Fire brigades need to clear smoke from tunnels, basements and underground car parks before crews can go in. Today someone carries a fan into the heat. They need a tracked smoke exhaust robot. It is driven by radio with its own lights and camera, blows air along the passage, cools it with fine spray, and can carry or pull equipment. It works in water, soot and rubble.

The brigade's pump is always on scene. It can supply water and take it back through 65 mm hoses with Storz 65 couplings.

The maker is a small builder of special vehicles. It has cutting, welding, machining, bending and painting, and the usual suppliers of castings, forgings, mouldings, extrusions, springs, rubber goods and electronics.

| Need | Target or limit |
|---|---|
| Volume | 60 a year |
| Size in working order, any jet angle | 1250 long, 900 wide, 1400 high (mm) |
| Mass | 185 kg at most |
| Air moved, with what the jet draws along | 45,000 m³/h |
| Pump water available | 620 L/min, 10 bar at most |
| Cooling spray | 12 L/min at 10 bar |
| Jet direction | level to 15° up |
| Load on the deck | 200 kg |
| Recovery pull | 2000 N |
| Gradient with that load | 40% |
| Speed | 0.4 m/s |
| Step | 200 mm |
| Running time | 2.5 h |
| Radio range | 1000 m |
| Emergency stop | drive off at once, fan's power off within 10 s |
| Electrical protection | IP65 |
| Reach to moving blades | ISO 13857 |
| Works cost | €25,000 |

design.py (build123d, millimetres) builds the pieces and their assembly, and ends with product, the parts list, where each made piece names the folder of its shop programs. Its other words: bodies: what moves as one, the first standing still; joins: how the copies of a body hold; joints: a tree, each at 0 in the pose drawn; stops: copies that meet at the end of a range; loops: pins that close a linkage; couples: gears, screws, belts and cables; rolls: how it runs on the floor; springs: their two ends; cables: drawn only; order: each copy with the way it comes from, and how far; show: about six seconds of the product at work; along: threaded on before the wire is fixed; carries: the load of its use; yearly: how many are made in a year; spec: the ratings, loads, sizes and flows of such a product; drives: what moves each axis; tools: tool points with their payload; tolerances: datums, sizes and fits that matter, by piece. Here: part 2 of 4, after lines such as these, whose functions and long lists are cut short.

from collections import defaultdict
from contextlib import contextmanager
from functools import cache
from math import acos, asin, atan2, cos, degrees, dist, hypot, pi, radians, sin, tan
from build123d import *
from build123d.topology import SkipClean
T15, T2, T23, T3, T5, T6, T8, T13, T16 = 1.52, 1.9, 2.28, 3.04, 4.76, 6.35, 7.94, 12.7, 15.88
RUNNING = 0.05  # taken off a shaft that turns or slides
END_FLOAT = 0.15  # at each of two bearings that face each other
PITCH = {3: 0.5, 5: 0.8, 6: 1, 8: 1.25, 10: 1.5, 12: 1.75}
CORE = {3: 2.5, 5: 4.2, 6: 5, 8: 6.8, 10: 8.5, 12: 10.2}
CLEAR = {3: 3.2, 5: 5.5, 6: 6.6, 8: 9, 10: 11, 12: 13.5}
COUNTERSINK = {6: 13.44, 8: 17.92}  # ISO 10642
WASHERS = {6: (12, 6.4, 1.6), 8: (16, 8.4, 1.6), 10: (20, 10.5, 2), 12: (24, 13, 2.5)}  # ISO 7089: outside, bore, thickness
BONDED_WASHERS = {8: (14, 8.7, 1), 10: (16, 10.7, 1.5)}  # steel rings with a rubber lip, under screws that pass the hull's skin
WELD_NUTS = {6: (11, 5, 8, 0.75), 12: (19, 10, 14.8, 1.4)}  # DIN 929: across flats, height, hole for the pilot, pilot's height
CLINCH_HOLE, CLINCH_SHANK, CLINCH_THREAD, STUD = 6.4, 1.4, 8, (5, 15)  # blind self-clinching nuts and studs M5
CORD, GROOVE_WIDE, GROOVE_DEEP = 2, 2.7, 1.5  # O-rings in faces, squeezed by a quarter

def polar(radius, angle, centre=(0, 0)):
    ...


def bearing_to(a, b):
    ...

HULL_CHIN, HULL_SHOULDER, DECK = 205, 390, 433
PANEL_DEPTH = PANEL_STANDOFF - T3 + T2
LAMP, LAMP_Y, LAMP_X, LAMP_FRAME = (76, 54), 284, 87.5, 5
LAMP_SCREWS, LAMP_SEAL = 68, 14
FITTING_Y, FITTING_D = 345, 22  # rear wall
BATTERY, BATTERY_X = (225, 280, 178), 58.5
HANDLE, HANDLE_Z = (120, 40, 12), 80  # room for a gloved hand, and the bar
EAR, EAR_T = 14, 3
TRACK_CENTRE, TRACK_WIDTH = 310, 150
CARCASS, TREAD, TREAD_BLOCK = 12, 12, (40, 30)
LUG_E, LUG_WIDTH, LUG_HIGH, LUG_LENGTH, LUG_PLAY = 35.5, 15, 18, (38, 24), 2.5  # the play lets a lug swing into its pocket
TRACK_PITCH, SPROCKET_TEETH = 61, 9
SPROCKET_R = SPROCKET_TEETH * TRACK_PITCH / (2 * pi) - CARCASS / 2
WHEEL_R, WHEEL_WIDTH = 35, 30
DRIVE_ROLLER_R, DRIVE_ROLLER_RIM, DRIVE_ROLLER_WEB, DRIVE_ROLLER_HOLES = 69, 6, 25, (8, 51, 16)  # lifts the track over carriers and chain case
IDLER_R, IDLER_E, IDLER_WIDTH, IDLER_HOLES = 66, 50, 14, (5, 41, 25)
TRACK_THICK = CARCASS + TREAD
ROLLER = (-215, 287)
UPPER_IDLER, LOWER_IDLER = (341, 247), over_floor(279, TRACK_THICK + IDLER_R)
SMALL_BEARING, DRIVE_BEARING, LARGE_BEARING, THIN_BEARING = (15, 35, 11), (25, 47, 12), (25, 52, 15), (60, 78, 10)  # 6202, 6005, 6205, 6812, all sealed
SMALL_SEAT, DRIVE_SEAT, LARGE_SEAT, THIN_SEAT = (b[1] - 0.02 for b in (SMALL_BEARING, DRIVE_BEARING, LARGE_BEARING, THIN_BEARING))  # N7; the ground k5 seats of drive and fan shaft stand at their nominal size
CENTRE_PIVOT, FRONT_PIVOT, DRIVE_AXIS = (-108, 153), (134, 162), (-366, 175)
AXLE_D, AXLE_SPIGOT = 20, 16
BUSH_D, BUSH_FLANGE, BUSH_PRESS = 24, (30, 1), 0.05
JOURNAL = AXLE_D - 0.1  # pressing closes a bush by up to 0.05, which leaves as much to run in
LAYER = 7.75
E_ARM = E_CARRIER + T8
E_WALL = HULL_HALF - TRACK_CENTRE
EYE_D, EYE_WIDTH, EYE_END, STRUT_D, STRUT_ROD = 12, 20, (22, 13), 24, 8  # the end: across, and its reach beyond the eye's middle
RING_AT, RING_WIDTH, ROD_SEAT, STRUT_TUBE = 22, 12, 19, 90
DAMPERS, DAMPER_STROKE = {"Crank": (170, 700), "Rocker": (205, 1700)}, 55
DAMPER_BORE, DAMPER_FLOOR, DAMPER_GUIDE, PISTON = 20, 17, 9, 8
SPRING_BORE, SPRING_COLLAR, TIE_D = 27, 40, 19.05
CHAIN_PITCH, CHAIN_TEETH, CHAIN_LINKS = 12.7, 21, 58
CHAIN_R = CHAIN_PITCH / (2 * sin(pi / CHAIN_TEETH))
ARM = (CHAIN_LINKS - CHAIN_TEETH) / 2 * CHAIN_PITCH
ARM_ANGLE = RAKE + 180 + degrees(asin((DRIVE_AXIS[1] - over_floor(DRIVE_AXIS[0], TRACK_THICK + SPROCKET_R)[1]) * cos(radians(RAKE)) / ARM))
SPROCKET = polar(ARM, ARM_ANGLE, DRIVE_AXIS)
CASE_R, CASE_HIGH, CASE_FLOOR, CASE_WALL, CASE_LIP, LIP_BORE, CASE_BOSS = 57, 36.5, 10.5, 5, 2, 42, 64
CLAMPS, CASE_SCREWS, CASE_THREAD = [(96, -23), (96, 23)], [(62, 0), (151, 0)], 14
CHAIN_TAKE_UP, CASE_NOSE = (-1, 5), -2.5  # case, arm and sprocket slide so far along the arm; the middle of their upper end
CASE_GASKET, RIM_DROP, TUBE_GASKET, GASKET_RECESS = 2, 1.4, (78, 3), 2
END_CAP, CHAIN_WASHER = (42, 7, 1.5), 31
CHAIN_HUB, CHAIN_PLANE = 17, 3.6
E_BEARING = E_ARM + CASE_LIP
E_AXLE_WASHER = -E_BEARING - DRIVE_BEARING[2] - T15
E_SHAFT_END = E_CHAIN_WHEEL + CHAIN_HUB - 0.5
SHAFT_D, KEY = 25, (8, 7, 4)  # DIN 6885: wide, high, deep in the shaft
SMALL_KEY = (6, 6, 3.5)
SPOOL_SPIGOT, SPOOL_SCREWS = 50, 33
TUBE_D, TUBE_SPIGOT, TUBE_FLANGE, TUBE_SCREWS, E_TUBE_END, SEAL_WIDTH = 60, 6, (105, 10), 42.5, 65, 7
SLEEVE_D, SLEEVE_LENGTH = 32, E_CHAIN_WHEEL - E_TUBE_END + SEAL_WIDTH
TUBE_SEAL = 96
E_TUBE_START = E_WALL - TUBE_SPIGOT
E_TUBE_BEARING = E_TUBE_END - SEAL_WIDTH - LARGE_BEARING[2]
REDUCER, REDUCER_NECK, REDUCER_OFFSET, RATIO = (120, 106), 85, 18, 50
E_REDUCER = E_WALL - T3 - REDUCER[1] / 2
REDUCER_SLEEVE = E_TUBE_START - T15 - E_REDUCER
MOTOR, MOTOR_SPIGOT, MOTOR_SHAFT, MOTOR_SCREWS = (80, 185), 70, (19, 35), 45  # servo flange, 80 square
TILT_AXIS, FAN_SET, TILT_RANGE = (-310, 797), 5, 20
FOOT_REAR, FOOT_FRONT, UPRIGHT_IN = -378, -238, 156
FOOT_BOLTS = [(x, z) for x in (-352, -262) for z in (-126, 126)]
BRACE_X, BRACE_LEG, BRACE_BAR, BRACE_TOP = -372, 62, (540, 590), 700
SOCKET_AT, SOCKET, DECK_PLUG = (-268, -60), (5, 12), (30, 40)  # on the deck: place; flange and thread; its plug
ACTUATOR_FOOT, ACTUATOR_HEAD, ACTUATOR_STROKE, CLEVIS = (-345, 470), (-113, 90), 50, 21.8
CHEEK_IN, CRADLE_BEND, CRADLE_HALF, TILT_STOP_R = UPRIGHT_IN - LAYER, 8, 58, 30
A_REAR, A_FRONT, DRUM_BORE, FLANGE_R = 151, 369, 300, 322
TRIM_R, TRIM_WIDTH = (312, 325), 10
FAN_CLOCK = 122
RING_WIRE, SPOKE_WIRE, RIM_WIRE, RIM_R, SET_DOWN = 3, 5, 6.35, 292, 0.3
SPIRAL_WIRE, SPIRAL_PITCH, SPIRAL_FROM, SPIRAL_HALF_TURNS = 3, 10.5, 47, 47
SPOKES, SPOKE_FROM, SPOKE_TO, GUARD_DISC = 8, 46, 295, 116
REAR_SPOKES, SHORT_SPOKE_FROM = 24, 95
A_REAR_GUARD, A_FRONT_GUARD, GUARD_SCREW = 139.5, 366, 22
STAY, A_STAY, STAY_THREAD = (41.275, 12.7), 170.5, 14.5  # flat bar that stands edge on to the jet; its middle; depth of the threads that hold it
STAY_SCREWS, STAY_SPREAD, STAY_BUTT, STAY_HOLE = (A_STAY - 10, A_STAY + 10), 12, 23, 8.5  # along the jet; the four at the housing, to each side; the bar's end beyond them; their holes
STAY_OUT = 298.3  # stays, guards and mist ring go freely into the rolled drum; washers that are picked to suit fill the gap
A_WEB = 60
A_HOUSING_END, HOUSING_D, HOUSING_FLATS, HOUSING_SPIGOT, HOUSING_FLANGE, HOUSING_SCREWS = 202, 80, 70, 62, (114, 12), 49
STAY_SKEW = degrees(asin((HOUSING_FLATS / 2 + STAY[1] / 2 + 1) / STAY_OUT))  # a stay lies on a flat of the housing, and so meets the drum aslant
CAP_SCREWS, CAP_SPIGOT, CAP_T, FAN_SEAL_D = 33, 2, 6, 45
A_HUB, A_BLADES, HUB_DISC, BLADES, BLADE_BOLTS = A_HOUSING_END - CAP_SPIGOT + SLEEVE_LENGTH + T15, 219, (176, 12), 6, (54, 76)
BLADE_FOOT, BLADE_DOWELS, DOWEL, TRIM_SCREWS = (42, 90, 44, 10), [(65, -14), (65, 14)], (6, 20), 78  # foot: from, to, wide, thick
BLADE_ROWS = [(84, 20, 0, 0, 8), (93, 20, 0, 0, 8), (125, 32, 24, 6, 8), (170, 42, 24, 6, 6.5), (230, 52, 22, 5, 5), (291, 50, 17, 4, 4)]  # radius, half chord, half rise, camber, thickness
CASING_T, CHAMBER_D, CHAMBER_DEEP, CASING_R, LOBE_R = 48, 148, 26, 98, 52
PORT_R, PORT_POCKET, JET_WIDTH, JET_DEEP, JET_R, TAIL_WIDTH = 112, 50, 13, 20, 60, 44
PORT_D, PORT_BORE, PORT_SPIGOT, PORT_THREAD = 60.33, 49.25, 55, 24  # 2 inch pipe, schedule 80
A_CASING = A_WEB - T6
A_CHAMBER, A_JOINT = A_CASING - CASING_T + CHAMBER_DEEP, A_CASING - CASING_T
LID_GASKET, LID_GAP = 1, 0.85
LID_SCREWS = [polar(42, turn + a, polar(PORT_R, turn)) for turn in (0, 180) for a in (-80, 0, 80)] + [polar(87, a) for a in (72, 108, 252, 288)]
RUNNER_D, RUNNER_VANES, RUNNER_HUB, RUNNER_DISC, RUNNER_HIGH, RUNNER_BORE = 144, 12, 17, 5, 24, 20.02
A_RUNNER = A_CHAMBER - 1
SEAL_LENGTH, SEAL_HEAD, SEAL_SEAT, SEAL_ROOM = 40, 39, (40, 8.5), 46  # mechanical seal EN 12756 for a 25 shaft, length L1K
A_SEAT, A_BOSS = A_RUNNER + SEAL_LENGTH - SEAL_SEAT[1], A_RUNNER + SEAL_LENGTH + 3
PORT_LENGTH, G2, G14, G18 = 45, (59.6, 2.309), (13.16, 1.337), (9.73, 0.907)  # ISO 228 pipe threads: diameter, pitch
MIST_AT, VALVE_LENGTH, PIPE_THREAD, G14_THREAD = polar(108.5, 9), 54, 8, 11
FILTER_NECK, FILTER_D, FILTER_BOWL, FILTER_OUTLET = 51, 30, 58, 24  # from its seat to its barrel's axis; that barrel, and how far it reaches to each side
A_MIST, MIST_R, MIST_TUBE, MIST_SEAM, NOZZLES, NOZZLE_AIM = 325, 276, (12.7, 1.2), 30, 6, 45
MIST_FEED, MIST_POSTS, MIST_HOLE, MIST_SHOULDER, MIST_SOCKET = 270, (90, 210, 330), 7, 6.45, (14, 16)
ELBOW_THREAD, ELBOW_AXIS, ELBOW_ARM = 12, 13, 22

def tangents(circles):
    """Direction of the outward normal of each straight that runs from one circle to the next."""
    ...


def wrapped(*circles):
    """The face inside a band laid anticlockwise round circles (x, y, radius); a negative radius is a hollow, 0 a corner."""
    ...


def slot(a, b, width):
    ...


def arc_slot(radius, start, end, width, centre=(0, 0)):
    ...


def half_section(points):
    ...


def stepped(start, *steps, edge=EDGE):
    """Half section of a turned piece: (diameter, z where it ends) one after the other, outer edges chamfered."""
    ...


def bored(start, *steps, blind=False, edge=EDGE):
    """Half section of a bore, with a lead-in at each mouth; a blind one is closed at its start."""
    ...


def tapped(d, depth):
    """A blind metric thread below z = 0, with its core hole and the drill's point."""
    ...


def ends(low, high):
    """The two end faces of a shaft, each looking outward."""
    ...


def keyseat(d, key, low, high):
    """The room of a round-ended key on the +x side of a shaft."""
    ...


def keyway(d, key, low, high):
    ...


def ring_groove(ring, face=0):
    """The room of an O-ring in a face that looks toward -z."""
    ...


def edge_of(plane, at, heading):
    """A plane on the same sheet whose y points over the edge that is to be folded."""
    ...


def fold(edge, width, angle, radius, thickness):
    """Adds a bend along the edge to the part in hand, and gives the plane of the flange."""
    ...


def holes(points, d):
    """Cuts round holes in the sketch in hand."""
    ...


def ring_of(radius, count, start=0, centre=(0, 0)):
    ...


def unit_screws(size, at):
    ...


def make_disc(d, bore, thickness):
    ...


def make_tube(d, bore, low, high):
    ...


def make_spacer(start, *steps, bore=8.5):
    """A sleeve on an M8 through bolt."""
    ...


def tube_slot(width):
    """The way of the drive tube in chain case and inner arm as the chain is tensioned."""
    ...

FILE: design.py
def add_arm_bores(depth, seat):
    """Bores that chain case and inner arm share: the drive tube, the sprocket's bearing with its lip, the clamp screws."""
    with BuildSketch() as through:
        add(tube_slot(TUBE_D + 0.1))
        with Locations((ARM, 0)):
            Circle(LIP_BORE / 2)
        with Locations(*CLAMPS):
            Circle(8.5 / 2)
    extrude(through.sketch, depth, mode=Mode.SUBTRACT)
    extrude(Pos(ARM, 0, CASE_LIP) * Face(Wire.make_circle(seat / 2)), depth, mode=Mode.SUBTRACT)


def case_outline(inset=0):
    return slot((CASE_NOSE, 0), (ARM, 0), 2 * (CASE_R - inset))


ISLAND = (52, 165, 62)  # from, to, wide
BOSS_TOP, CAP_PLACES = CASE_LIP + LARGE_BEARING[2], [(CASE_NOSE, 0), (ARM, 0)]


@cache
def make_chain_case():
    """Sealed, and a third full of grease. The cover seats on the island with flange sealant; the lower rim carries its gasket."""
    start, end, wide = ISLAND
    with BuildPart() as case:
        extrude(case_outline(), CASE_HIGH - RIM_DROP)
        extrude(Pos(0, 0, CASE_FLOOR) * case_outline(CASE_WALL), CASE_HIGH, mode=Mode.SUBTRACT)
        with BuildSketch(), Locations(((start + end) / 2, 0)):  # the chain runs round an island
            RectangleRounded(end - start, wide, 24)
        extrude(amount=CASE_HIGH)
        with Locations((ARM, 0)):
            Cylinder(CASE_BOSS / 2, BOSS_TOP, align=(Align.CENTER, Align.CENTER, Align.MIN))
        add_arm_bores(CASE_HIGH, LARGE_SEAT)
        extrude(tube_slot(TUBE_GASKET[0] + 1), GASKET_RECESS, dir=(0, 0, 1), mode=Mode.SUBTRACT)
        with Locations((0, 0, CASE_HIGH)), Locations(*CASE_SCREWS):
            add(tapped(6, CASE_THREAD), mode=Mode.SUBTRACT)
    return case.part


@cache
def make_case_gasket():
    with BuildPart() as gasket:
        extrude(case_outline() - case_outline(CASE_WALL), CASE_GASKET)
    return gasket.part


def make_tube_gasket():
    return make_disc(TUBE_GASKET[0], TUBE_D - 0.5, TUBE_GASKET[1])


@cache
def make_chain_cover():
    with BuildPart() as cover:
        with BuildSketch():
            add(case_outline())
            holes(CAP_PLACES, END_CAP[0])
        extrude(amount=T5)
        for d, points in ((8, CLAMPS), (6, CASE_SCREWS)):
            with Locations((0, 0, T5)), Locations(*points):
                CounterSinkHole(CLEAR[d] / 2, COUNTERSINK[d] / 2, counter_sink_angle=90)
    return cover.part


@cache
def make_inner_arm():
    with BuildPart() as arm:
        with BuildSketch():
            add(wrapped((CASE_NOSE - CASE_R + 36, 0, 36), (0, 0, 46), (ARM, 0, 36), (0, 0, 46)))  # its nose lies as far out as the case's
            add(slot((130, 0), (182, 0), 36), mode=Mode.SUBTRACT)
        extrude(amount=T16)
        add_arm_bores(T16, DRIVE_SEAT)
    return arm.part


@cache
def make_drive_tube():
    with BuildPart() as tube:
        revolve(stepped(E_TUBE_START, (TUBE_D - RUNNING, E_WALL), (TUBE_FLANGE[0], E_WALL + TUBE_FLANGE[1]), (TUBE_D - RUNNING, E_TUBE_END)), Axis.Z)
        revolve(bored(E_TUBE_START, (DRIVE_SEAT, E_TUBE_START + DRIVE_BEARING[2] + END_FLOAT), (LIP_BORE, E_TUBE_BEARING - END_FLOAT), (LARGE_SEAT, E_TUBE_END)),
                Axis.Z, mode=Mode.SUBTRACT)
        add(ring_groove(TUBE_SEAL, E_WALL), mode=Mode.SUBTRACT)
        with Locations((0, 0, E_WALL)), Locations(*ring_of(TUBE_SCREWS, 4, 45)):
            Hole(CLEAR[8] / 2)
    return tube.part


SPOOL_KEY, LONG_KEY, SHORT_KEY = 80, 56, 16
E_SHAFT_START = E_REDUCER - REDUCER_SLEEVE + 0.5
E_SHORT_KEY = E_SHAFT_END - SHORT_KEY
CHAIN_KEYSEAT = (SHAFT_D, KEY, E_SHORT_KEY - KEY[0] / 2, E_SHAFT_END + KEY[0])  # two, opposite each other, for square-ended keys


@cache
def make_drive_shaft():
    with BuildPart() as shaft:
        revolve(stepped(E_SHAFT_START, (SHAFT_D, E_TUBE_START + DRIVE_BEARING[2]), (30, E_TUBE_BEARING), (SHAFT_D, E_SHAFT_END)), Axis.Z)
        add(keyseat(SHAFT_D, KEY, E_REDUCER - LONG_KEY / 2, E_REDUCER + LONG_KEY / 2), mode=Mode.SUBTRACT)
        with PolarLocations(0, 2):
            add(keyseat(*CHAIN_KEYSEAT), mode=Mode.SUBTRACT)
        with Locations(*ends(E_SHAFT_START, E_SHAFT_END)):
            add(tapped(8, 20), mode=Mode.SUBTRACT)
    return shaft.part


E_AXLE_START = E_AXLE_WASHER + 0.5


@cache
def make_sprocket_axle():
    with BuildPart() as axle:
        revolve(stepped(E_AXLE_START, (SHAFT_D, E_SHAFT_END)), Axis.Z)
        add(keyseat(SHAFT_D, KEY, -SPOOL_KEY / 2, SPOOL_KEY / 2), mode=Mode.SUBTRACT)
        with PolarLocations(0, 2):
            add(keyseat(*CHAIN_KEYSEAT), mode=Mode.SUBTRACT)
        with Locations(*ends(E_AXLE_START, E_SHAFT_END)):
            add(tapped(8, 20), mode=Mode.SUBTRACT)
    return axle.part


def make_seal_sleeve():
    return make_spacer(0, (SLEEVE_D - RUNNING, SLEEVE_LENGTH), bore=SHAFT_D + RUNNING)


E_DISC, E_SPOOL = LUG_E - LUG_WIDTH / 2 - 1, E_BEARING - T15
E_GUIDE, E_SPOOL_NOSE, SPOOL_NOSE = E_DISC - T5, E_DISC + T13 - 0.5, 38


@cache
def make_sprocket_spool():
    with BuildPart() as spool:
        revolve(stepped(-E_SPOOL, (SPOOL_NOSE, -E_SPOOL_NOSE), (SPOOL_SPIGOT, -E_GUIDE), (80, E_GUIDE), (SPOOL_SPIGOT, E_SPOOL_NOSE), (SPOOL_NOSE, E_SPOOL)), Axis.Z)
        revolve(bored(-E_SPOOL, (SHAFT_D + 0.02, E_SPOOL)), Axis.Z, mode=Mode.SUBTRACT)
        add(keyway(SHAFT_D, KEY, -E_SPOOL, E_SPOOL), mode=Mode.SUBTRACT)
        with Locations(*ends(-E_GUIDE, E_GUIDE)), Locations(*ring_of(SPOOL_SCREWS, 6)):
            add(tapped(6, 15), mode=Mode.SUBTRACT)
    return spool.part


@cache
def make_guide_disc():
    """Runs between the rows of lugs and keeps the track on the sprocket."""
    with BuildPart() as disc:
        with BuildSketch():
            Circle(round(SPROCKET_R) - 1)
            holes([(0, 0)], SPOOL_SPIGOT + 0.3)
            holes(ring_of(SPOOL_SCREWS, 6), CLEAR[6])
            holes(ring_of(56, 6, 30), 26)
        extrude(amount=T5)
    return disc.part


def lug_outline(base, play=0):
    """A lug that stands on x = base and points toward -x, with some play all round."""
    (foot, tip), reach = LUG_LENGTH, 3
    slope = (foot - tip) / 2 / LUG_HIGH
    half = [(base - LUG_HIGH - play, tip / 2 + play - play * slope), (base + reach, foot / 2 + play + reach * slope)]
    return Face(Wire.make_polygon([(x, -y) for x, y in half] + half[::-1]))


@cache
def make_sprocket_disc():
    with BuildPart() as disc:
        with BuildSketch() as wheel:
            Circle(SPROCKET_R)
            with PolarLocations(0, SPROCKET_TEETH):
                add(lug_outline(SPROCKET_R, LUG_PLAY), mode=Mode.SUBTRACT)
            fillet(wheel.vertices(), 3)
            holes([(0, 0)], SPOOL_SPIGOT + 0.3)
            holes(ring_of(SPOOL_SCREWS, 6), CLEAR[6])
        extrude(amount=T13)
    return disc.part


# Pedestal and cradle

@cache
def make_upright():
    with BuildPart() as upright:
        with BuildSketch():
            add(wrapped((FOOT_REAR, DECK, 0), (FOOT_FRONT, DECK, 0), (FOOT_FRONT - 8, DECK + 24, 8), (-237, 522, -52), (*TILT_AXIS, 42), (-285, 590, 120)))
            holes([TILT_AXIS], AXLE_SPIGOT)
            holes([polar(TILT_STOP_R, 180 + FAN_SET, TILT_AXIS)], 8)
        extrude(amount=T8 / 2, both=True)
    return upright.part


@cache
def make_pedestal_foot():
    """Seen from above; its y is the hull's -z."""
    with BuildPart() as foot:
        with BuildSketch():
            with Locations(((FOOT_REAR + FOOT_FRONT) / 2, 0)):
                Rectangle(FOOT_FRONT - FOOT_REAR, 2 * UPRIGHT_IN)
            holes(FOOT_BOLTS, CLEAR[12])
            holes([(SOCKET_AT[0], -SOCKET_AT[1])], 38)
        extrude(amount=T6)
    return foot.part


@cache
def make_pedestal_brace():
    """Welded to both uprights and the foot, it keeps the fan from swaying. x runs across; the corners at the foot clear its welds."""
    foot, (low, high), inner, clip = DECK + T6, BRACE_BAR, UPRIGHT_IN - BRACE_LEG, 7
    half = [(inner, low), (inner, foot), (UPRIGHT_IN - clip, foot), (UPRIGHT_IN, foot + clip), (UPRIGHT_IN, BRACE_TOP), (UPRIGHT_IN - 12, BRACE_TOP), (inner, high)]
    with BuildPart() as brace:
        with BuildSketch() as portal:
            Polygon(*half, *[(-x, y) for x, y in half[::-1]], align=None)
            fillet([v for v in portal.vertices() if abs(v.X) < inner + 1 and v.Y > foot + 1], 30)
        extrude(amount=T5 / 2, both=True)
    return brace.part


@cache
def make_foot_lug():
    drop = DECK + T6 - ACTUATOR_FOOT[1]
    with BuildPart() as lug:
        with BuildSketch():
            add(wrapped((-24, drop, 0), (24, drop, 0), (0, 0, 13)))
            Circle(5.1, mode=Mode.SUBTRACT)
        extrude(amount=T6 / 2, both=True)
    return lug.part


@cache
def make_cradle_lug():
    """x along the jet, y up, the actuator's pin at the origin."""
    web, drop = A_WEB - ACTUATOR_HEAD[1], -ACTUATOR_HEAD[0]
    with BuildPart() as lug:
        with BuildSketch():
            add(wrapped((web, drop - 62, 0), (web, drop - 100, 0), (0, 0, 14), (web + 14, drop - 68, 6)))
            Circle(5.1, mode=Mode.SUBTRACT)
        extrude(amount=T6 / 2, both=True)
    return lug.part


@cache
def make_cradle():
    """The web's rear face lies on z = 0; the cheeks reach back to the tilt axis."""
    half, reach = CHEEK_IN - CRADLE_BEND, A_CASING - CRADLE_BEND
    with BuildPart() as cradle:
        with BuildSketch():
            Polygon((-half, CRADLE_HALF), (-half, -CRADLE_HALF), (-half + 30, -CRADLE_HALF), (-32, -106), (32, -106), (half - 30, -CRADLE_HALF),
                    (half, -CRADLE_HALF), (half, CRADLE_HALF), align=None)
            holes([(0, 0)], HOUSING_SPIGOT + 0.4)
            holes(ring_of(HOUSING_SCREWS, 4, FAN_CLOCK + 45), CLEAR[8])
        extrude(amount=T6)
        for way in (-1, 1):
            with BuildSketch(fold(edge_of(Plane.XY, (way * half, 0), 90 - way * 90), 2 * CRADLE_HALF, -90, CRADLE_BEND, T6)):
                add(wrapped((-CRADLE_HALF, 0, 0), (CRADLE_HALF, 0, 0), (CRADLE_HALF - 20, 30, 20), (0, reach, 44), (20 - CRADLE_HALF, 30, 20)))
                holes([(0, reach)], BUSH_D)
                add(arc_slot(TILT_STOP_R, *sorted(90 + way * a for a in (-2, TILT_RANGE + 2)), 8.4, (0, reach)), mode=Mode.SUBTRACT)  # hard stops
            extrude(amount=T6)
    return cradle.part


@cache
def make_tilt_pin():
    """Its shoulder bears on the inside of the upright at z = 0."""
    head, end = -LAYER - 0.5, T8 - 0.5
    with BuildPart() as pin:
        revolve(stepped(head - 5, (30, head), (JOURNAL, 0), (AXLE_SPIGOT - RUNNING, end)), Axis.Z)
        revolve(bored(head - 5, (10, end), edge=0), Axis.Z, mode=Mode.SUBTRACT)
    return pin.part


# Drum and guards

REAR_SCREWS, FRONT_SCREWS = ([(45 + 90 * k, a) for k in range(4)] for a in (A_REAR_GUARD + GUARD_SCREW, A_FRONT_GUARD - GUARD_SCREW))
STAY_ENDS, POST_SCREWS = [(90 * k, a) for k in range(4) for a in STAY_SCREWS], [(angle, A_MIST) for angle in MIST_POSTS]
DRUM_HOLES = [(*place, CLEAR[6]) for place in REAR_SCREWS + FRONT_SCREWS + STAY_ENDS + POST_SCREWS] + [(MIST_FEED, A_MIST, 12)]


def radial(angle, radius, along):
    """A place on a cylinder about z, with its own z pointing outward."""
    return Rot(0, 0, angle) * Pos(radius, 0, along) * Rot(0, 90, 0)


def on_flat(angle, lift=0):
    """The four screws of a stay, on one flat of the bearing housing."""
    return [Pos(*polar(y, angle + 90)) * radial(angle, HOUSING_FLATS / 2 + lift, a) for y in (-STAY_SPREAD, STAY_SPREAD) for a in STAY_SCREWS]


@cache
def make_drum_shell():
    with BuildPart() as shell:
        add(make_tube(2 * (DRUM_BORE + T23), 2 * DRUM_BORE, A_REAR, A_FRONT))
        for angle, a, d in DRUM_HOLES:
            with Locations(radial(angle, DRUM_BORE, a)):
                Cylinder(d / 2, 10, mode=Mode.SUBTRACT)
    return shell.part


def make_drum_flange():
    return make_disc(2 * FLANGE_R, 2 * (DRUM_BORE + T23) + 0.4, T23)


@cache
def make_drum_stay():
    """Lies on the housing's flat at +x and runs along y, so that no bend carries the drum; its mitred end takes two screws through the shell."""
    wide, thick = STAY
    with BuildPart() as stay:
        with Locations((HOUSING_FLATS / 2, -STAY_BUTT, A_STAY)):
            Box(thick, STAY_BUTT + DRUM_BORE, wide, align=(Align.MIN, Align.MIN, Align.CENTER))
        split(bisect_by=Plane(radial(90 - STAY_SKEW, STAY_OUT, A_STAY)), keep=Keep.BOTTOM)
        with Locations(*(radial(90 - STAY_SKEW, STAY_OUT, a) for a in STAY_SCREWS)):
            add(tapped(6, STAY_THREAD), mode=Mode.SUBTRACT)
        with Locations(*on_flat(0, thick)):
            Hole(STAY_HOLE / 2)
    return stay.part


@cache
def make_guard_ring(radius, wire=RING_WIRE):
    with BuildPart() as ring:
        Torus(radius, wire / 2)
    return ring.part


def make_guard_rim():
    return make_guard_ring(RIM_R, RIM_WIRE)


SPIRAL_RADII = [SPIRAL_FROM + SPIRAL_PITCH * (k + 0.5) / 2 for k in range(SPIRAL_HALF_TURNS)]


@cache
def make_guard_spiral():
    """Half circles about two centres; it starts on +x and runs anticlockwise."""
    with BuildPart() as spiral:
        with BuildLine() as path:
            for k, radius in enumerate(SPIRAL_RADII):
                CenterArc((SPIRAL_PITCH / 4 * (1 if k % 2 else -1), 0), radius, 180 * (k % 2), 180)
        with BuildSketch(Plane.XZ), Locations((SPIRAL_FROM, 0)):
            Circle(SPIRAL_WIRE / 2)
        sweep(path=path.wire())
    return spiral.part


@cache
def make_guard_spoke(start=SPOKE_FROM):
    with BuildPart() as spoke:
        with BuildSketch(Plane.YZ.offset(start)):
            Circle(SPOKE_WIRE / 2)
        extrude(amount=SPOKE_TO - start)
    return spoke.part


def make_short_guard_spoke():
    return make_guard_spoke(SHORT_SPOKE_FROM)


def make_guard_disc():
    return make_disc(GUARD_DISC, 0, T15)


@cache
def make_guard_lug():
    with BuildPart() as lug:
        with BuildSketch():
            with Locations((-6, 0)):
                RectangleRounded(30, 16, 3)
            Circle(WELD_NUTS[6][2] / 2, mode=Mode.SUBTRACT)
        extrude(amount=T3)
    return lug.part


# Impeller. The painted blades are weighed and set in opposite pairs within 1 g, and their dowel holes are reamed together with the hub's.
# The whole is then balanced on a mandrel to ISO 21940 G 6.3 (60 g mm) with washers under the six trim screws

def blade_section(radius, chord, rise, camber, thickness):
    """A cambered aerofoil across x; it leads at +y, and the air leaves toward +z."""
    mid, lip = BLADE_FOOT[3] / 2, 2 if rise else thickness - 1
    def at(y, z):
        return Vector(radius, y, mid + z)
    lead, trail = at(chord, -rise), at(-chord, rise)
    half = Vector(0, 0, lip / 2)
    return Wire([Edge.make_three_point_arc(lead - half, at(0, -camber - thickness / 2), trail - half), Edge.make_line(trail - half, trail + half),
                 Edge.make_three_point_arc(trail + half, at(0, -camber + thickness / 2), lead + half), Edge.make_line(lead + half, lead - half)])


@cache
def make_blade(drilled=True):
    start, end, wide, thick = BLADE_FOOT
    with BuildPart() as blade:
        loft([Face(blade_section(*row)) for row in BLADE_ROWS], ruled=True)
        with BuildSketch():
            with Locations(((start + end) / 2, 0)):
                RectangleRounded(end - start, wide, 2)
        extrude(amount=thick)
        if drilled:
            with Locations(*((r, 0) for r in BLADE_BOLTS)):
                Hole(8.5 / 2)
            with Locations(*BLADE_DOWELS):
                Hole(DOWEL[0] / 2)
    return blade.part


HUB_BOLTS, HUB_TRIMS = [p for r in BLADE_BOLTS for p in ring_of(r, BLADES)], ring_of(TRIM_SCREWS, BLADES, 180 / BLADES)
HUB_DOWELS = [p for at in BLADE_DOWELS for p in ring_of(hypot(*at), BLADES, bearing_to((0, 0), at))]
A_HUB_DISC, A_HUB_FACE = A_BLADES + BLADE_FOOT[3], A_BLADES + BLADE_FOOT[3] + HUB_DISC[1]


@cache
def make_impeller_hub():
    with BuildPart() as hub:
        revolve(stepped(A_HUB, (44, A_HUB_DISC), (HUB_DISC[0], A_HUB_FACE)), Axis.Z)
        revolve(bored(A_HUB, (SHAFT_D + 0.02, A_HUB_FACE)), Axis.Z, mode=Mode.SUBTRACT)
        add(keyway(SHAFT_D, KEY, A_HUB, A_HUB_FACE), mode=Mode.SUBTRACT)
        for d, points in ((8.5, HUB_BOLTS), (DOWEL[0], HUB_DOWELS), (6, HUB_TRIMS)):
            with Locations((0, 0, A_HUB_FACE)), Locations(*points):
                Hole(d / 2)
    return hub.part


# Water turbine. The inlet lies on +x, the outlet on -x.

A_REAR_BEARING, A_FRONT_BEARING = 86, A_HOUSING_END - CAP_SPIGOT - LARGE_BEARING[2]
A_DRAIN, A_FLATS, CAP_THREAD = 78.5, 148.5, 12
HOUSING_WAIST, DRAIN_ANGLE, FLANGE_ANGLE = 35, 180 - STAY_SKEW, 45 - STAY_SKEW  # the housing is turned by the stays' skew
CIRCLIP, CIRCLIP_GROOVE, A_CIRCLIP = (55, 46, 2), 2.15, A_REAR_BEARING - 2.5
A_SHAFT_START, A_SHAFT_END, HUB_KEY, RUNNER_KEY = A_RUNNER - RUNNER_HUB + 0.5, A_HUB_FACE - 0.5, 28, 16


@cache
def make_fan_shaft():
    with BuildPart() as shaft:
        revolve(stepped(A_SHAFT_START, (20, A_RUNNER), (SHAFT_D, A_REAR_BEARING + LARGE_BEARING[2]), (30, A_FRONT_BEARING), (SHAFT_D, A_SHAFT_END)), Axis.Z)
        add(keyseat(20, SMALL_KEY, A_SHAFT_START - SMALL_KEY[0], A_SHAFT_START + RUNNER_KEY), mode=Mode.SUBTRACT)
        add(keyseat(SHAFT_D, KEY, A_SHAFT_END - HUB_KEY, A_SHAFT_END + KEY[0]), mode=Mode.SUBTRACT)
        with Locations(*ends(A_SHAFT_START, A_SHAFT_END)):
            add(tapped(8, 20), mode=Mode.SUBTRACT)
    return shaft.part

@cache
def make_bearing_housing():
    _, outer, wide = LARGE_BEARING
    with BuildPart() as housing:
        revolve(stepped(A_WEB, (HOUSING_FLANGE[0], A_WEB + HOUSING_FLANGE[1]), (HOUSING_D, A_HOUSING_END)), Axis.Z)
        revolve(bored(A_WEB, (HOUSING_SPIGOT, A_BOSS + 0.5), (outer, A_REAR_BEARING + wide + 0.5), (45, A_FLATS), (HOUSING_WAIST, A_FRONT_BEARING - 1),
                      (45, A_FRONT_BEARING), (outer, A_HOUSING_END)), Axis.Z, mode=Mode.SUBTRACT)
        with Locations((0, 0, A_CIRCLIP)):  # DIN 472 groove behind the floating bearing
            Cylinder(CIRCLIP[0] / 2, CIRCLIP_GROOVE, align=(Align.CENTER, Align.CENTER, Align.MIN), mode=Mode.SUBTRACT)
        with BuildSketch(Plane.XY.offset(A_FLATS)):  # flats for the drum's stays
            Circle(HOUSING_D)
            Rectangle(HOUSING_FLATS, HOUSING_FLATS, mode=Mode.SUBTRACT)
        extrude(amount=A_HOUSING_END - A_FLATS, mode=Mode.SUBTRACT)
        with Locations(*(seat for k in range(4) for seat in on_flat(90 * k))):
            add(tapped(8, STAY_THREAD), mode=Mode.SUBTRACT)
        with Locations((0, 0, A_WEB)), Locations(*ring_of(HOUSING_SCREWS, 4, FLANGE_ANGLE)):
            Hole(CLEAR[8] / 2)
        with Locations((0, 0, A_HOUSING_END)), Locations(*ring_of(CAP_SCREWS, 4, 45)):
            add(tapped(5, CAP_THREAD), mode=Mode.SUBTRACT)
        with Locations(radial(DRAIN_ANGLE, HOUSING_D / 2, A_DRAIN)):  # drain between seal and bearings
            Cylinder(2.5, 40, mode=Mode.SUBTRACT)
    return housing.part


@cache
def make_bearing_cap():
    """Its spigot holds the front bearing, and its seal keeps the spray out; it lies on the housing at z = 0."""
    start = 0.1 - CAP_SPIGOT
    with BuildPart() as cap:
        revolve(stepped(start, (LARGE_BEARING[1] - RUNNING, 0), (HOUSING_D, CAP_T)), Axis.Z)
        revolve(bored(start, (40, CAP_T - SEAL_WIDTH), (FAN_SEAL_D, CAP_T), edge=0.3), Axis.Z, mode=Mode.SUBTRACT)
        with Locations(*ring_of(CAP_SCREWS, 4, 45)):
            Hole(CLEAR[5] / 2)
    return cap.part


def casing_outline():
    return wrapped((PORT_R, 0, LOBE_R), (0, 0, CASING_R), (-PORT_R, 0, LOBE_R), (0, 0, CASING_R))


def waterways():
    """Inlet well, chamber, tail race and outlet well."""
    with BuildSketch() as water:
        Circle(CHAMBER_D / 2)
        with GridLocations(2 * PORT_R, 1, 2, 1):
            Circle(PORT_POCKET / 2)
        add(slot((-PORT_R, 0), (0, 0), TAIL_WIDTH))
    return water.sketch


def jet_slot():
    """From the inlet well along a tangent onto the vanes, and no deeper than these."""
    return slot((PORT_R, 0), polar(JET_R, degrees(acos(JET_R / PORT_R))), JET_WIDTH)


@cache
def make_turbine_casing():
    with BuildPart() as casing:
        extrude(Pos(0, 0, A_JOINT) * casing_outline(), CASING_T)
        extrude(Pos(0, 0, A_JOINT) * waterways(), CHAMBER_DEEP, mode=Mode.SUBTRACT)
        extrude(Pos(0, 0, A_JOINT) * jet_slot(), JET_DEEP, mode=Mode.SUBTRACT)
        revolve(stepped(A_CASING, (HOUSING_SPIGOT - RUNNING, A_BOSS), edge=0), Axis.Z)  # through the cradle, into the bearing housing
        revolve(bored(A_CHAMBER, (SEAL_ROOM, A_SEAT), (SEAL_SEAT[0], A_SEAT + SEAL_SEAT[1]), (34, A_BOSS), edge=0), Axis.Z, mode=Mode.SUBTRACT)
        with Locations(ends(A_JOINT, 0)[1]), Locations(*LID_SCREWS):
            add(tapped(8, 20), mode=Mode.SUBTRACT)
        with Locations((0, 0, A_CASING)):
            with Locations(*ring_of(HOUSING_SCREWS, 4, 45)):
                add(tapped(8, 14), mode=Mode.SUBTRACT)
            with Locations(MIST_AT):  # G1/4
                Hole(G14[0] / 2)
    return casing.part


@cache
def make_turbine_gasket():
    with BuildPart() as gasket:
        with BuildSketch():
            add(casing_outline())
            add([waterways(), jet_slot()], mode=Mode.SUBTRACT)
            holes(LID_SCREWS, CLEAR[8])
        extrude(amount=LID_GASKET)
    return gasket.part


@cache
def make_turbine_lid():
    with BuildPart() as lid:
        with BuildSketch():
            add(casing_outline())
            holes([(-PORT_R, 0), (PORT_R, 0)], PORT_SPIGOT + 0.3)
            holes(LID_SCREWS, CLEAR[8])
        extrude(amount=T13)
    return lid.part


@cache
def make_port_pipe():
    """Welded into the lid at z = 0; G2 at its far end, for the water valve or a Storz 65 coupling."""
    with BuildPart() as pipe:
        revolve(stepped(-10, (PORT_SPIGOT, 0), (PORT_D, PORT_LENGTH - PORT_THREAD - 5), (G2[0], PORT_LENGTH)), Axis.Z)
        revolve(bored(-10, (PORT_BORE, PORT_LENGTH), edge=0), Axis.Z, mode=Mode.SUBTRACT)
    return pipe.part


def runner_vane():
    """A cup that is hollow toward the jet."""
    return arc_slot(20, 35, 135, 4, (52, -11))


@cache
def make_turbine_wheel():
    """The back of its disc lies on z = 0, vanes and hub toward -z."""
    with BuildPart() as wheel:
        Cylinder(RUNNER_D / 2, RUNNER_DISC, align=(Align.CENTER, Align.CENTER, Align.MAX))
        Cylinder(20, RUNNER_HUB, align=(Align.CENTER, Align.CENTER, Align.MAX))
        with BuildSketch():
            with PolarLocations(0, RUNNER_VANES):
                add(runner_vane())
        extrude(amount=-RUNNER_HIGH)
        Hole(RUNNER_BORE / 2)
        add(keyway(20, SMALL_KEY, -RUNNER_HUB, 0), mode=Mode.SUBTRACT)
    return wheel.part



def on_mist_ring(angle, aim=180):
    """Where a socket or post stands on the tube; aim counts from the way to the drum's axis toward the front."""
    return radial(angle, MIST_R, A_MIST) * Rot(0, aim + 180, 0) * Pos(0, 0, MIST_SHOULDER)


NOZZLE_SEATS = [on_mist_ring(k * 360 / NOZZLES, NOZZLE_AIM) for k in range(NOZZLES)]
FEED_SEAT, POST_SEATS = on_mist_ring(MIST_FEED), [on_mist_ring(angle) for angle in MIST_POSTS]
MIST_SPIGOT, POST_LENGTH, SOCKET_THREAD = 1.5, STAY_OUT - MIST_R - MIST_SHOULDER, PIPE_THREAD + 2


@cache
def make_mist_ring():
    d, wall = MIST_TUBE
    with SkipClean(), BuildPart() as ring:
        with BuildSketch(Plane((*polar(MIST_R, MIST_SEAM), A_MIST), x_dir=(0, 0, -1), z_dir=(*polar(1, MIST_SEAM + 90), 0))):
            Circle(d / 2)
            Circle(d / 2 - wall, mode=Mode.SUBTRACT)
        revolve(axis=Axis.Z)
        with Locations(*NOZZLE_SEATS, FEED_SEAT, *POST_SEATS):
            Cylinder(MIST_HOLE / 2, d, mode=Mode.SUBTRACT)
    return ring.part


@cache
def make_mist_socket():
    """G1/8; it is welded all round."""
    d, length = MIST_SOCKET
    with BuildPart() as socket:
        revolve(stepped(-MIST_SPIGOT, (MIST_HOLE - 0.1, 0), (d, length)), Axis.Z)
        core = length - SOCKET_THREAD - 2 * G18[1]
        revolve(half_section([(0, -MIST_SPIGOT), (2.25, -MIST_SPIGOT), (2.25, core - 1.3), (4.4, core), (4.4, length - SOCKET_THREAD),
                              (G18[0] / 2, length - SOCKET_THREAD), (G18[0] / 2, length), (0, length)]), Axis.Z, mode=Mode.SUBTRACT)
    return socket.part


@cache
def make_mist_post():
    with BuildPart() as post:
        revolve(stepped(-MIST_SPIGOT, (MIST_HOLE - 0.1, 0), (12, POST_LENGTH)), Axis.Z)
        with Locations((0, 0, POST_LENGTH)):
            add(tapped(6, 10), mode=Mode.SUBTRACT)
    return post.part


# Bought parts

BELOW, ABOVE = (Align.CENTER, Align.CENTER, Align.MAX), (Align.CENTER, Align.CENTER, Align.MIN)
CAP_HEADS = {5: (8.5, 4), 6: (10, 5), 8: (13, 6), 10: (16, 8)}  # ISO 4762: head, key
BUTTON_HEADS = {3: (5.6, 2.4, 2), 5: (9.5, 2.75, 3), 6: (10.5, 3.3, 4), 8: (14, 4.4, 5), 10: (17.5, 5.5, 6)}  # ISO 7380: head, height, key
HEXAGONS = {5: (8, 3.5, 4.7, 6.2), 8: (13, 5.3, 6.8, 9.2), 12: (18, 7.5, 10.8, 14.4)}  # across flats, bolt head, nut, lock nut


def add_hexagon(flats, low, high, mode=Mode.ADD):
    extrude(Face(Wire.make_polygon([(*p, low) for p in ring_of(flats / cos(pi / 6) / 2, 6)])), high - low, dir=(0, 0, 1), mode=mode)


@cache
def make_screw(standard, d, length):
    with BuildPart() as screw:
        revolve(half_section([(0, -length), (d / 2 - 0.6, -length), (d / 2, 0.6 - length), (d / 2, 0), (0, 0)]), Axis.Z)
        if standard == "ISO4762":
            head, key = CAP_HEADS[d]
            revolve(stepped(0, (head, d)), Axis.Z)
            add_hexagon(key, 0.45 * d, d, Mode.SUBTRACT)
        elif standard == "ISO10642":
            head = COUNTERSINK[d] / 2
            revolve(half_section([(0, d / 2 - head), (d / 2, d / 2 - head), (head, 0), (0, 0)]), Axis.Z)
            add_hexagon(CAP_HEADS[d][1] - 1, -0.44 * d, 0, Mode.SUBTRACT)
        elif standard == "ISO4017":
            add_hexagon(HEXAGONS[d][0], 0, HEXAGONS[d][1])
        else:
            head, high, key = BUTTON_HEADS[d]
            revolve(half_section([(0, 0), (head / 2, 0), (head / 2, 0.15 * high), (0.42 * head, 0.55 * high), (0.24 * head, high), (0, high)]), Axis.Z)
            add_hexagon(key, 0.4 * high, high, Mode.SUBTRACT)
    return screw.part


@cache
def make_nut(d, flats, high, collar=0):
    with BuildPart() as nut:
        add_hexagon(flats, 0, high)
        if collar:
            Cylinder(0.45 * flats, collar, align=ABOVE)
        Hole(d / 2)
    return nut.part


@cache
def make_weld_nut(d):
    flats, high, hole, pilot = WELD_NUTS[d]
    with BuildPart() as nut:
        add_hexagon(flats, 0, high)
        Cylinder(hole / 2 - 0.05, pilot, align=BELOW)
        Hole(d / 2)
    return nut.part


def make_washer(d):
    return make_disc(*WASHERS[d])


def make_bonded_washer(d):  # its lip is drawn pressed flat
    return make_disc(*BONDED_WASHERS[d])


def make_lock_nut(d):
    return make_nut(d, HEXAGONS[d][0], *HEXAGONS[d][2:])


@cache
def make_clinch_nut():  # without the knurl and undercut that the sheet is pressed into
    """Blind, M5; its collar bears on the sheet at z = 0."""
    floor = CLINCH_THREAD - CLINCH_SHANK
    with BuildPart() as nut:
        revolve(stepped(-CLINCH_SHANK, (CLINCH_HOLE, 0), (8.75, 3), (CLINCH_HOLE, 9.8), edge=0), Axis.Z)
        revolve(stepped(-CLINCH_SHANK, (5, floor), (CORE[5], floor + 2 * PITCH[5]), edge=0), Axis.Z, mode=Mode.SUBTRACT)
    return nut.part


@cache
def make_clinch_stud():  # without its flush, ribbed head
    d, length = STUD
    with BuildPart() as stud:
        revolve(half_section([(0, 0), (d / 2, 0), (d / 2, length - 0.6), (d / 2 - 0.6, length), (0, length)]), Axis.Z)
    return stud.part


@cache
def make_dowel():
    with BuildPart() as dowel:
        revolve(stepped(0, DOWEL, edge=0.6), Axis.Z)
    return dowel.part


@cache
def make_o_ring(bore):
    with BuildPart() as ring:
        Torus((bore + CORD) / 2, CORD / 2)
    return ring.part


@cache
def make_shoulder_screw():  # ISO 7379, 10 x 35 with M8
    with BuildPart() as screw:
        revolve(stepped(-48, (8, -35), (10 - RUNNING, 0), (16, 7), edge=0.4), Axis.Z)
        add_hexagon(5, 3, 7, Mode.SUBTRACT)
    return screw.part


@cache
def make_key(key, length, form="A"):
    """DIN 6885, placed by the middle of its underside: form A has round ends, B square ones, AB a square one toward -z."""
    with BuildPart() as bar:
        with BuildSketch(Plane((0, 0, 0), x_dir=(0, 0, 1), z_dir=(1, 0, 0))):
            if "A" in form:
                SlotOverall(length, key[0])
            if "B" in form:
                with Locations((-length / 2, 0)):
                    Rectangle(length / len(form), key[0], align=(Align.MIN, Align.CENTER))
        extrude(amount=key[1])
    return bar.part


INNER_RING = {SMALL_BEARING: 21.4, DRIVE_BEARING: 32, LARGE_BEARING: 33.6, THIN_BEARING: 67}


def make_inner_ring(bearing):
    return make_tube(INNER_RING[bearing], bearing[0], 0, bearing[2])


def make_outer_ring(bearing):
    return make_tube(bearing[1], INNER_RING[bearing] + 0.2, 0, bearing[2])


def ball_row(play=0):
    return make_tube(71 + 2 * play, THIN_BEARING[0] + 2, 3 - play, THIN_BEARING[2] - 3 + play)


@cache
def make_thin_inner_ring():  # its row of balls is one band
    with BuildPart() as ring:
        add([make_inner_ring(THIN_BEARING), ball_row()])
    return ring.part


@cache
def make_thin_outer_ring():
    with BuildPart() as ring:
        add(make_outer_ring(THIN_BEARING))
        add(ball_row(RUNNING), mode=Mode.SUBTRACT)
    return ring.part


@cache
def make_circlip():
    outer, inner, thick = CIRCLIP
    with BuildPart() as ring:
        add(make_tube(outer, inner, 0, thick))
        with Locations((inner / 2, 0, 0)):
            Box(outer - inner + 4, 12, thick, align=ABOVE, mode=Mode.SUBTRACT)
    return ring.part


@cache
def make_end_cap():
    d, high, wall = END_CAP
    with BuildPart() as cap:
        revolve(stepped(0, (d + 0.3, high)), Axis.Z)
        Cylinder(d / 2 - wall, high - wall, align=ABOVE, mode=Mode.SUBTRACT)
    return cap.part


@cache
def make_v_ring():
    """Stretched on the spool's nose; its lip runs on the back of the chain case."""
    r, wide = SPOOL_NOSE / 2 - 0.5, E_ARM - E_SPOOL_NOSE
    with BuildPart() as ring:
        revolve(half_section([(r, 0), (r + 4, 0), (r + 5, 4.5), (r + 2, 5), (r + 5.5, wide), (r + 4, wide), (r, 5.5)]), Axis.Z)
    return ring.part


def track_path():
    """The inside of the taut track as arcs (centre, radius, first angle, last angle) with straights between them, from the sprocket anticlockwise."""
    wheels = [(*SPROCKET, SPROCKET_R), (*LOWER_IDLER, IDLER_R), (*UPPER_IDLER, IDLER_R), (*ROLLER, WHEEL_R), (*DRIVE_AXIS, DRIVE_ROLLER_R)]
    normals = [angle % 360 for angle in tangents(wheels)]
    return [(c[:2], c[2], a, a + (b - a) % 360) for c, a, b in zip(wheels, normals[-1:] + normals, normals)]


def track_face(offset):
    arcs, edges = track_path(), []
    for (centre, r, a, b), (following, next_r, _, _) in zip(arcs, arcs[1:] + arcs[:1]):
        edges.append(Edge.make_three_point_arc(*(polar(r + offset, angle, centre) for angle in (a, (a + b) / 2, b))))
        edges.append(Edge.make_line(polar(r + offset, b, centre), polar(next_r + offset, b, following)))
    return Face(Wire(edges))


def track_stations():
    """Length of the cord line, and a function for the point at a distance along it and a height over the track's inside."""
    arcs, runs = track_path(), []
    for (centre, r, a, b), (following, next_r, _, _) in zip(arcs, arcs[1:] + arcs[:1]):
        runs += [(radians(b - a) * (r + CARCASS / 2), centre, r, a, True), (dist(polar(r, b, centre), polar(next_r, b, following)), centre, r, b, False)]
    total, start = sum(run[0] for run in runs), radians(ARM_ANGLE - arcs[0][2]) * (SPROCKET_R + CARCASS / 2)

    def point(s, height):
        s = (s + start) % total
        for length, centre, r, angle, curved in runs:
            if s <= length:
                return polar(r + height, angle + degrees(s / (r + CARCASS / 2)), centre) if curved else polar(s, angle + 90, polar(r + height, angle, centre))
            s -= length
    return total, point


@cache
def make_track():  # as it lies at rest; in use it runs round and bends with the sprung wheels
    total, point = track_stations()
    count = round(total / TRACK_PITCH)

    pitches = [k * total / count for k in range(count)]
    lugs = [Pos(*point(s, 0)) * Rot(0, 0, bearing_to(point(s, 0), point(s, 1))) * lug_outline(0) for s in pitches]
    foot, tip = (length / 2 for length in TREAD_BLOCK)
    block = [(-foot, CARCASS - 3), (foot, CARCASS - 3), (tip, TRACK_THICK), (-tip, TRACK_THICK)]
    with BuildPart() as track:
        extrude(track_face(CARCASS) - track_face(0), TRACK_WIDTH / 2, both=True)
        for way in (-1, 1):
            extrude([Pos(0, 0, way * LUG_E - LUG_WIDTH / 2) * face for face in lugs], LUG_WIDTH, dir=(0, 0, 1))
            tread = [Face(Wire.make_polygon([point(s + way * TRACK_PITCH / 4 + along, high) for along, high in block])) for s in pitches]
            extrude([Pos(0, 0, way * 2) * face for face in tread], TRACK_WIDTH / 2 - 2, dir=(0, 0, way))
    return track.part


def chain_rollers():
    """Roller centres, from the tip of the sprocket's chain wheel anticlockwise."""
    wrap, points = CHAIN_TEETH / 4, []
    for k in range(CHAIN_LINKS // 2):
        run = min(max(k - wrap, 0), ARM / CHAIN_PITCH)
        points.append(polar(CHAIN_R, (k - run) * 360 / CHAIN_TEETH, (ARM - run * CHAIN_PITCH, 0)))
    return points + [(ARM - x, -y) for x, y in points]


@cache
def make_chain():  # its link plates are one band on each side
    with BuildPart() as chain:
        plates = slot((0, 0), (ARM, 0), 2 * CHAIN_R + 11.8) - slot((0, 0), (ARM, 0), 2 * CHAIN_R - 11.8)
        for way in (-1, 1):
            extrude(Pos(0, 0, way * 3.9) * plates, 4.3, dir=(0, 0, way))
        with Locations(*chain_rollers()):
            Cylinder(4.25, 8)
            Cylinder(2.25, 19)
    return chain.part


@cache
def make_chain_wheel():
    with BuildPart() as wheel:
        Cylinder(22, CHAIN_HUB, align=ABOVE)
        with BuildSketch(Plane.XY.offset(CHAIN_PLANE)):
            Circle(CHAIN_R + 4)
            with PolarLocations(0, CHAIN_TEETH):
                add(wrapped((CHAIN_R, 0, 4.35), (CHAIN_R + 6, 0, 6.6)), mode=Mode.SUBTRACT)
        extrude(amount=3.6, both=True)
        Hole(SHAFT_D / 2)
        with PolarLocations(0, 2):
            add(keyway(SHAFT_D, KEY, 0, CHAIN_HUB), mode=Mode.SUBTRACT)
    return wheel.part


def add_strut_eye(at):
    """Two flats and the cross hole at one end of a damper; the eye's axis is x."""
    with Locations((0, 0, at)):
        with GridLocations(EYE_WIDTH + 10, 1, 2, 1):
            Box(10, STRUT_D, 2 * EYE_END[1], mode=Mode.SUBTRACT)
        Cylinder(EYE_D / 2, STRUT_D, rotation=(0, 90, 0), mode=Mode.SUBTRACT)


@cache
def make_damper_tube():  # without its seals, oil and gas
    """Spring and preload ring go on over its eye; M24 x 1.5 for the ring."""
    d, reach = EYE_END
    with BuildPart() as tube:
        revolve(stepped(-reach, (d, reach + 1), (STRUT_D, STRUT_TUBE)), Axis.Z)
        revolve(bored(DAMPER_FLOOR, (DAMPER_BORE, STRUT_TUBE - DAMPER_GUIDE), (STRUT_ROD, STRUT_TUBE), blind=True, edge=0), Axis.Z, mode=Mode.SUBTRACT)
        add_strut_eye(0)
    return tube.part


@cache
def make_damper_rod(kind, length):
    """As it stands at that length from eye to eye; the boss under the collar centres the spring."""
    (d, reach), seat = EYE_END, length - ROD_SEAT
    piston = STRUT_TUBE - DAMPER_GUIDE - (DAMPERS[kind][0] - length)
    with BuildPart() as rod:
        revolve(stepped(piston - PISTON, (DAMPER_BORE - RUNNING, piston), (STRUT_ROD - RUNNING, seat - 5), (SPRING_BORE + BUSH_PRESS, seat),
                        (SPRING_COLLAR, seat + 4), (d, length + reach)), Axis.Z)
        add_strut_eye(length)
    return rod.part


REDUCER_INPUT = Pos(REDUCER_NECK, REDUCER_OFFSET, 0) * Rot(0, 90, 0)  # the motor's face; z points into the motor
CROWN_R, PINION_END = 42, 46


@cache
def make_reducer_case():
    side, wide = REDUCER
    with BuildPart() as case:
        with BuildSketch():
            RectangleRounded(side, side, 14)
        extrude(amount=wide / 2, both=True)
        with Locations(REDUCER_INPUT):
            Box(MOTOR[0], MOTOR[0], REDUCER_NECK - 40, align=BELOW)
            Cylinder(MOTOR_SPIGOT / 2, 4, align=BELOW, mode=Mode.SUBTRACT)
            Cylinder(13.5, 8, align=BELOW, mode=Mode.SUBTRACT)
            with Locations((0, 0, -8)):
                Cylinder(15, PINION_END + 4, align=BELOW, mode=Mode.SUBTRACT)
            with Locations(*ring_of(MOTOR_SCREWS, 4, 45)):
                Cylinder(3, 14, align=BELOW, mode=Mode.SUBTRACT)
        Cylinder(20.05, wide, mode=Mode.SUBTRACT)
        Cylinder(CROWN_R + 0.5, 31, mode=Mode.SUBTRACT)
        with Locations(*ends(-wide / 2, wide / 2)):
            Cylinder(TUBE_D / 2, wide / 2 - REDUCER_SLEEVE + 0.5, align=BELOW, mode=Mode.SUBTRACT)
            with Locations(*ring_of(TUBE_SCREWS, 4, 45)):
                Cylinder(4, 18, align=BELOW, mode=Mode.SUBTRACT)
    return case.part


@cache
def make_reducer_output():
    with BuildPart() as output:
        Cylinder(20, 2 * REDUCER_SLEEVE)
        Cylinder(CROWN_R, 30)
        Hole(SHAFT_D / 2)
        add(keyway(SHAFT_D, KEY, -REDUCER_SLEEVE, REDUCER_SLEEVE), mode=Mode.SUBTRACT)
    return output.part


@cache
def make_reducer_input():
    with BuildPart() as sleeve:
        revolve(stepped(-PINION_END, (6, -MOTOR_SHAFT[1] - 6), (30 - RUNNING, -8.1), edge=0), Axis.Z)
        Cylinder(MOTOR_SHAFT[0] / 2, MOTOR_SHAFT[1] + 1, align=BELOW, mode=Mode.SUBTRACT)
        add(keyway(MOTOR_SHAFT[0], SMALL_KEY, -MOTOR_SHAFT[1] - 1, 0), mode=Mode.SUBTRACT)
    return sleeve.part


MOTOR_FLANGE, MOTOR_PLUGS = 10, {"power": 50, "encoder": 144, "brake": 172}


@cache
def make_motor_case():
    side, length = MOTOR
    with BuildPart() as motor:
        with BuildSketch() as body:
            Rectangle(side, side)
            chamfer(body.vertices(), 26)
        extrude(amount=length)
        Box(side, side, MOTOR_FLANGE, align=ABOVE)
        Cylinder(MOTOR_SPIGOT / 2 - 0.02, 3, align=BELOW)
        with Locations(*((side / 2, 0, z) for z in MOTOR_PLUGS.values())):
            Box(20, 24, 24)
        with Locations(*ring_of(MOTOR_SCREWS, 4, 45)):
            Cylinder(CLEAR[6] / 2, MOTOR_FLANGE, align=ABOVE, mode=Mode.SUBTRACT)
        revolve(stepped(-3, (MOTOR_SHAFT[0] + 1.05, 20), (49, 110), (MOTOR_SHAFT[0] + 1.05, 150), edge=0), Axis.Z, mode=Mode.SUBTRACT)
    return motor.part


@cache
def make_motor_rotor():
    with BuildPart() as rotor:
        revolve(stepped(-MOTOR_SHAFT[1], (MOTOR_SHAFT[0], -3), (MOTOR_SHAFT[0] + 1, 20.2), (48, 109.8), (MOTOR_SHAFT[0] + 1, 148), edge=0), Axis.Z)
        with Locations((MOTOR_SHAFT[0] / 2 - SMALL_KEY[2], 0, -20)):
            add(make_key(SMALL_KEY, 25))
    return rotor.part


def actuator_head():
    y, a = ACTUATOR_HEAD
    return polar(y, FAN_SET + 90, polar(a, FAN_SET, TILT_AXIS))


ACTUATOR_LENGTH = dist(ACTUATOR_FOOT, actuator_head())


@cache
def make_actuator_case():
    """The foot pin lies along x; the rod leaves along z."""
    with BuildPart() as case:
        with BuildSketch(Plane.YZ):
            add(slot((0, 0), (0, 20), 22))
            Circle(5, mode=Mode.SUBTRACT)
        extrude(amount=CLEVIS / 2 - 0.3, both=True)
        with BuildSketch(Plane.XY.offset(20)):
            add(slot((0, 0), (44, 0), 44))
        extrude(amount=42)
        with Locations((0, 0, 62)):
            Cylinder(18, 140, align=ABOVE)
            Cylinder(10.05, 140, align=ABOVE, mode=Mode.SUBTRACT)
        with Locations((44, 0, 62)):
            Cylinder(20, 88, align=ABOVE)
    return case.part


@cache
def make_actuator_rod():
    with BuildPart() as rod:
        revolve(stepped(70, (20, ACTUATOR_LENGTH + 11)), Axis.Z)
        with Locations((0, 0, ACTUATOR_LENGTH)):
            Cylinder(5, 20, rotation=(0, 90, 0), mode=Mode.SUBTRACT)
    return rod.part


TERMINAL = 8


@cache
def make_unit(size):
    """An electrical unit with a mounting ear at each end and a row of terminals on top."""
    length, width, high = size
    with BuildPart() as unit:
        with BuildSketch():
            RectangleRounded(length + 2 * EAR, width, 4)
            holes(unit_screws(size, (0, 0)), CLEAR[5])
        extrude(amount=EAR_T)
        with BuildSketch():
            RectangleRounded(length, width, 4)
        extrude(amount=high)
        with Locations((0, 0, high)):
            Box(length - 12, 14, TERMINAL, align=ABOVE)
    return unit.part


BATTERY_POSTS = [(-80, k * 45) for k in (-1, 1)]


@cache
def make_battery():
    with BuildPart() as battery:
        with BuildSketch():
            RectangleRounded(*BATTERY[:2], 6)
        extrude(amount=BATTERY[2])
        with Locations((0, 0, BATTERY[2])), Locations(*BATTERY_POSTS):
            Cylinder(11, 12, align=ABOVE)
        span, room, bar = HANDLE
        for y in (-HANDLE_Z, HANDLE_Z):
            with BuildSketch(Plane.XZ.offset(y)), Locations((0, BATTERY[2])):
                RectangleRounded(span + 2 * bar, 2 * (room + bar), 8 + bar)
                RectangleRounded(span, 2 * room, 8, mode=Mode.SUBTRACT)
            extrude(amount=bar / 2, both=True)
    return battery.part


LAMP_DEPTH = 13


@cache
def make_lamp():
    """Six LED cups behind the front; it stands on the wall at z = 0."""
    with BuildPart() as lamp:
        with BuildSketch():
            RectangleRounded(*LAMP, 3)
        extrude(amount=LAMP_DEPTH)
        with Locations((0, 0, LAMP_DEPTH)), GridLocations(23, 24, 3, 2):
            Cone(4, 10.5, 5, align=BELOW, mode=Mode.SUBTRACT)
        Cylinder(5, 12, align=BELOW)
        with BuildSketch():  # ears
            RectangleRounded(2 * EAR, LAMP_SCREWS + EAR, 3)
            holes([(0, k * LAMP_SCREWS / 2) for k in (-1, 1)], CLEAR[5])
        extrude(amount=EAR_T)
        add(ring_groove(LAMP_SEAL), mode=Mode.SUBTRACT)
    return lamp.part


NECK = 18


@cache
def make_fitting(*steps):
    """A panel fitting with an M22 x 1.5 neck; it seats with its own gasket on the outside of the wall at z = 0."""
    with BuildPart() as fitting:
        revolve(stepped(-NECK - 8, (18, -NECK), (FITTING_D, 0), *steps, edge=0.8), Axis.Z)
    return fitting.part


@cache
def make_deck_plug():
    with BuildPart() as plug:
        revolve(stepped(0, (DECK_PLUG[0], 20), (24, DECK_PLUG[1]), edge=0.8), Axis.Z)
        Cylinder(FITTING_D / 2, SOCKET[1] + 1, align=ABOVE, mode=Mode.SUBTRACT)
    return plug.part


FITTING_SHAPES = {"Antenna": ((28, 4), (56, 18)), "Isolator": ((44, 22), (30, 40)), "Stop button": ((30, 12), (22, 18), (40, 32)),
                  "Charge socket": ((32, 6), (28, 24)), "Release socket": ((28, 4), (25, 16)), "Breather": ((28, 10),), "Deck socket": ((28, SOCKET[0]), (FITTING_D, sum(SOCKET))),
                  "Camera": ((28, 10), (22, PANEL_DEPTH + 2))}


@cache
def make_tow_eye():  # DIN 580 M12
    with BuildPart() as eye:
        revolve(stepped(-20, (12, 0), (30, 10)), Axis.Z)
        with Locations(Pos(0, 0, 26) * Rot(90, 0, 0)):
            Torus(21, 6)
    return eye.part


@cache
def make_rim_trim():
    inner, outer = TRIM_R
    with BuildPart() as trim:
        with BuildSketch(Plane.XZ) as section:
            with Locations(((inner + outer) / 2, 0)):
                RectangleRounded(outer - inner, TRIM_WIDTH, 3)
            with Locations((FLANGE_R, 0)):
                Rectangle(outer - inner, T23, align=(Align.MAX, Align.CENTER), mode=Mode.SUBTRACT)
        revolve(section.sketch, Axis.Z)
    return trim.part


COUPLING = (20, 52)


@cache
def make_coupling():
    """Storz 65 adapter with a female G2 thread; the pipe's end lies on z = 0."""
    thread, length = COUPLING
    with BuildPart() as coupling:
        revolve(stepped(-thread, (72, 8), (108, length - thread), edge=1.5), Axis.Z)
        revolve(bored(-thread, (G2[0], 0), (PORT_BORE + 4, length - thread), edge=0), Axis.Z, mode=Mode.SUBTRACT)
        with Locations((0, 0, length - thread)), PolarLocations(44, 2):  # claws
            Box(8, 22, 12, align=ABOVE)
    return coupling.part


FILTER_EXIT = Pos(0, -FILTER_OUTLET, FILTER_NECK) * Rot(90, 0, 0)  # z points the way of the water


@cache
def make_mist_filter():  # without its mesh
    """Only the mist's water passes its fine mesh; the cap on the bowl's end is opened to flush it."""
    length = FILTER_BOWL + FILTER_OUTLET
    with BuildPart() as body:
        revolve(stepped(-G14_THREAD, (G14[0], 0), (20, FILTER_NECK)), Axis.Z)
        with Locations(FILTER_EXIT):
            Cylinder(FILTER_D / 2, length, align=BELOW)
            with Locations((0, 0, -length)):
                Cylinder(8, 8, align=BELOW)
            with Locations((0, 0, -G14_THREAD - 2)):
                Cylinder(FILTER_D / 2 - 3, length - G14_THREAD - 6, align=BELOW, mode=Mode.SUBTRACT)
            Cylinder(G14[0] / 2, G14_THREAD + 2, align=BELOW, mode=Mode.SUBTRACT)
        revolve(stepped(-G14_THREAD, (8, FILTER_NECK), edge=0), Axis.Z, mode=Mode.SUBTRACT)
    return body.part


@cache
def make_mist_valve():
    with BuildPart() as valve:
        revolve(stepped(-G14_THREAD, (G14[0], 0), (24, VALVE_LENGTH)), Axis.Z)
        with Locations(radial(0, 0, VALVE_LENGTH / 2)):
            Cylinder(13, 48, align=ABOVE)
        revolve(bored(-G14_THREAD, (6, VALVE_LENGTH - ELBOW_THREAD - 1), (G18[0], VALVE_LENGTH), edge=0), Axis.Z, mode=Mode.SUBTRACT)
    return valve.part
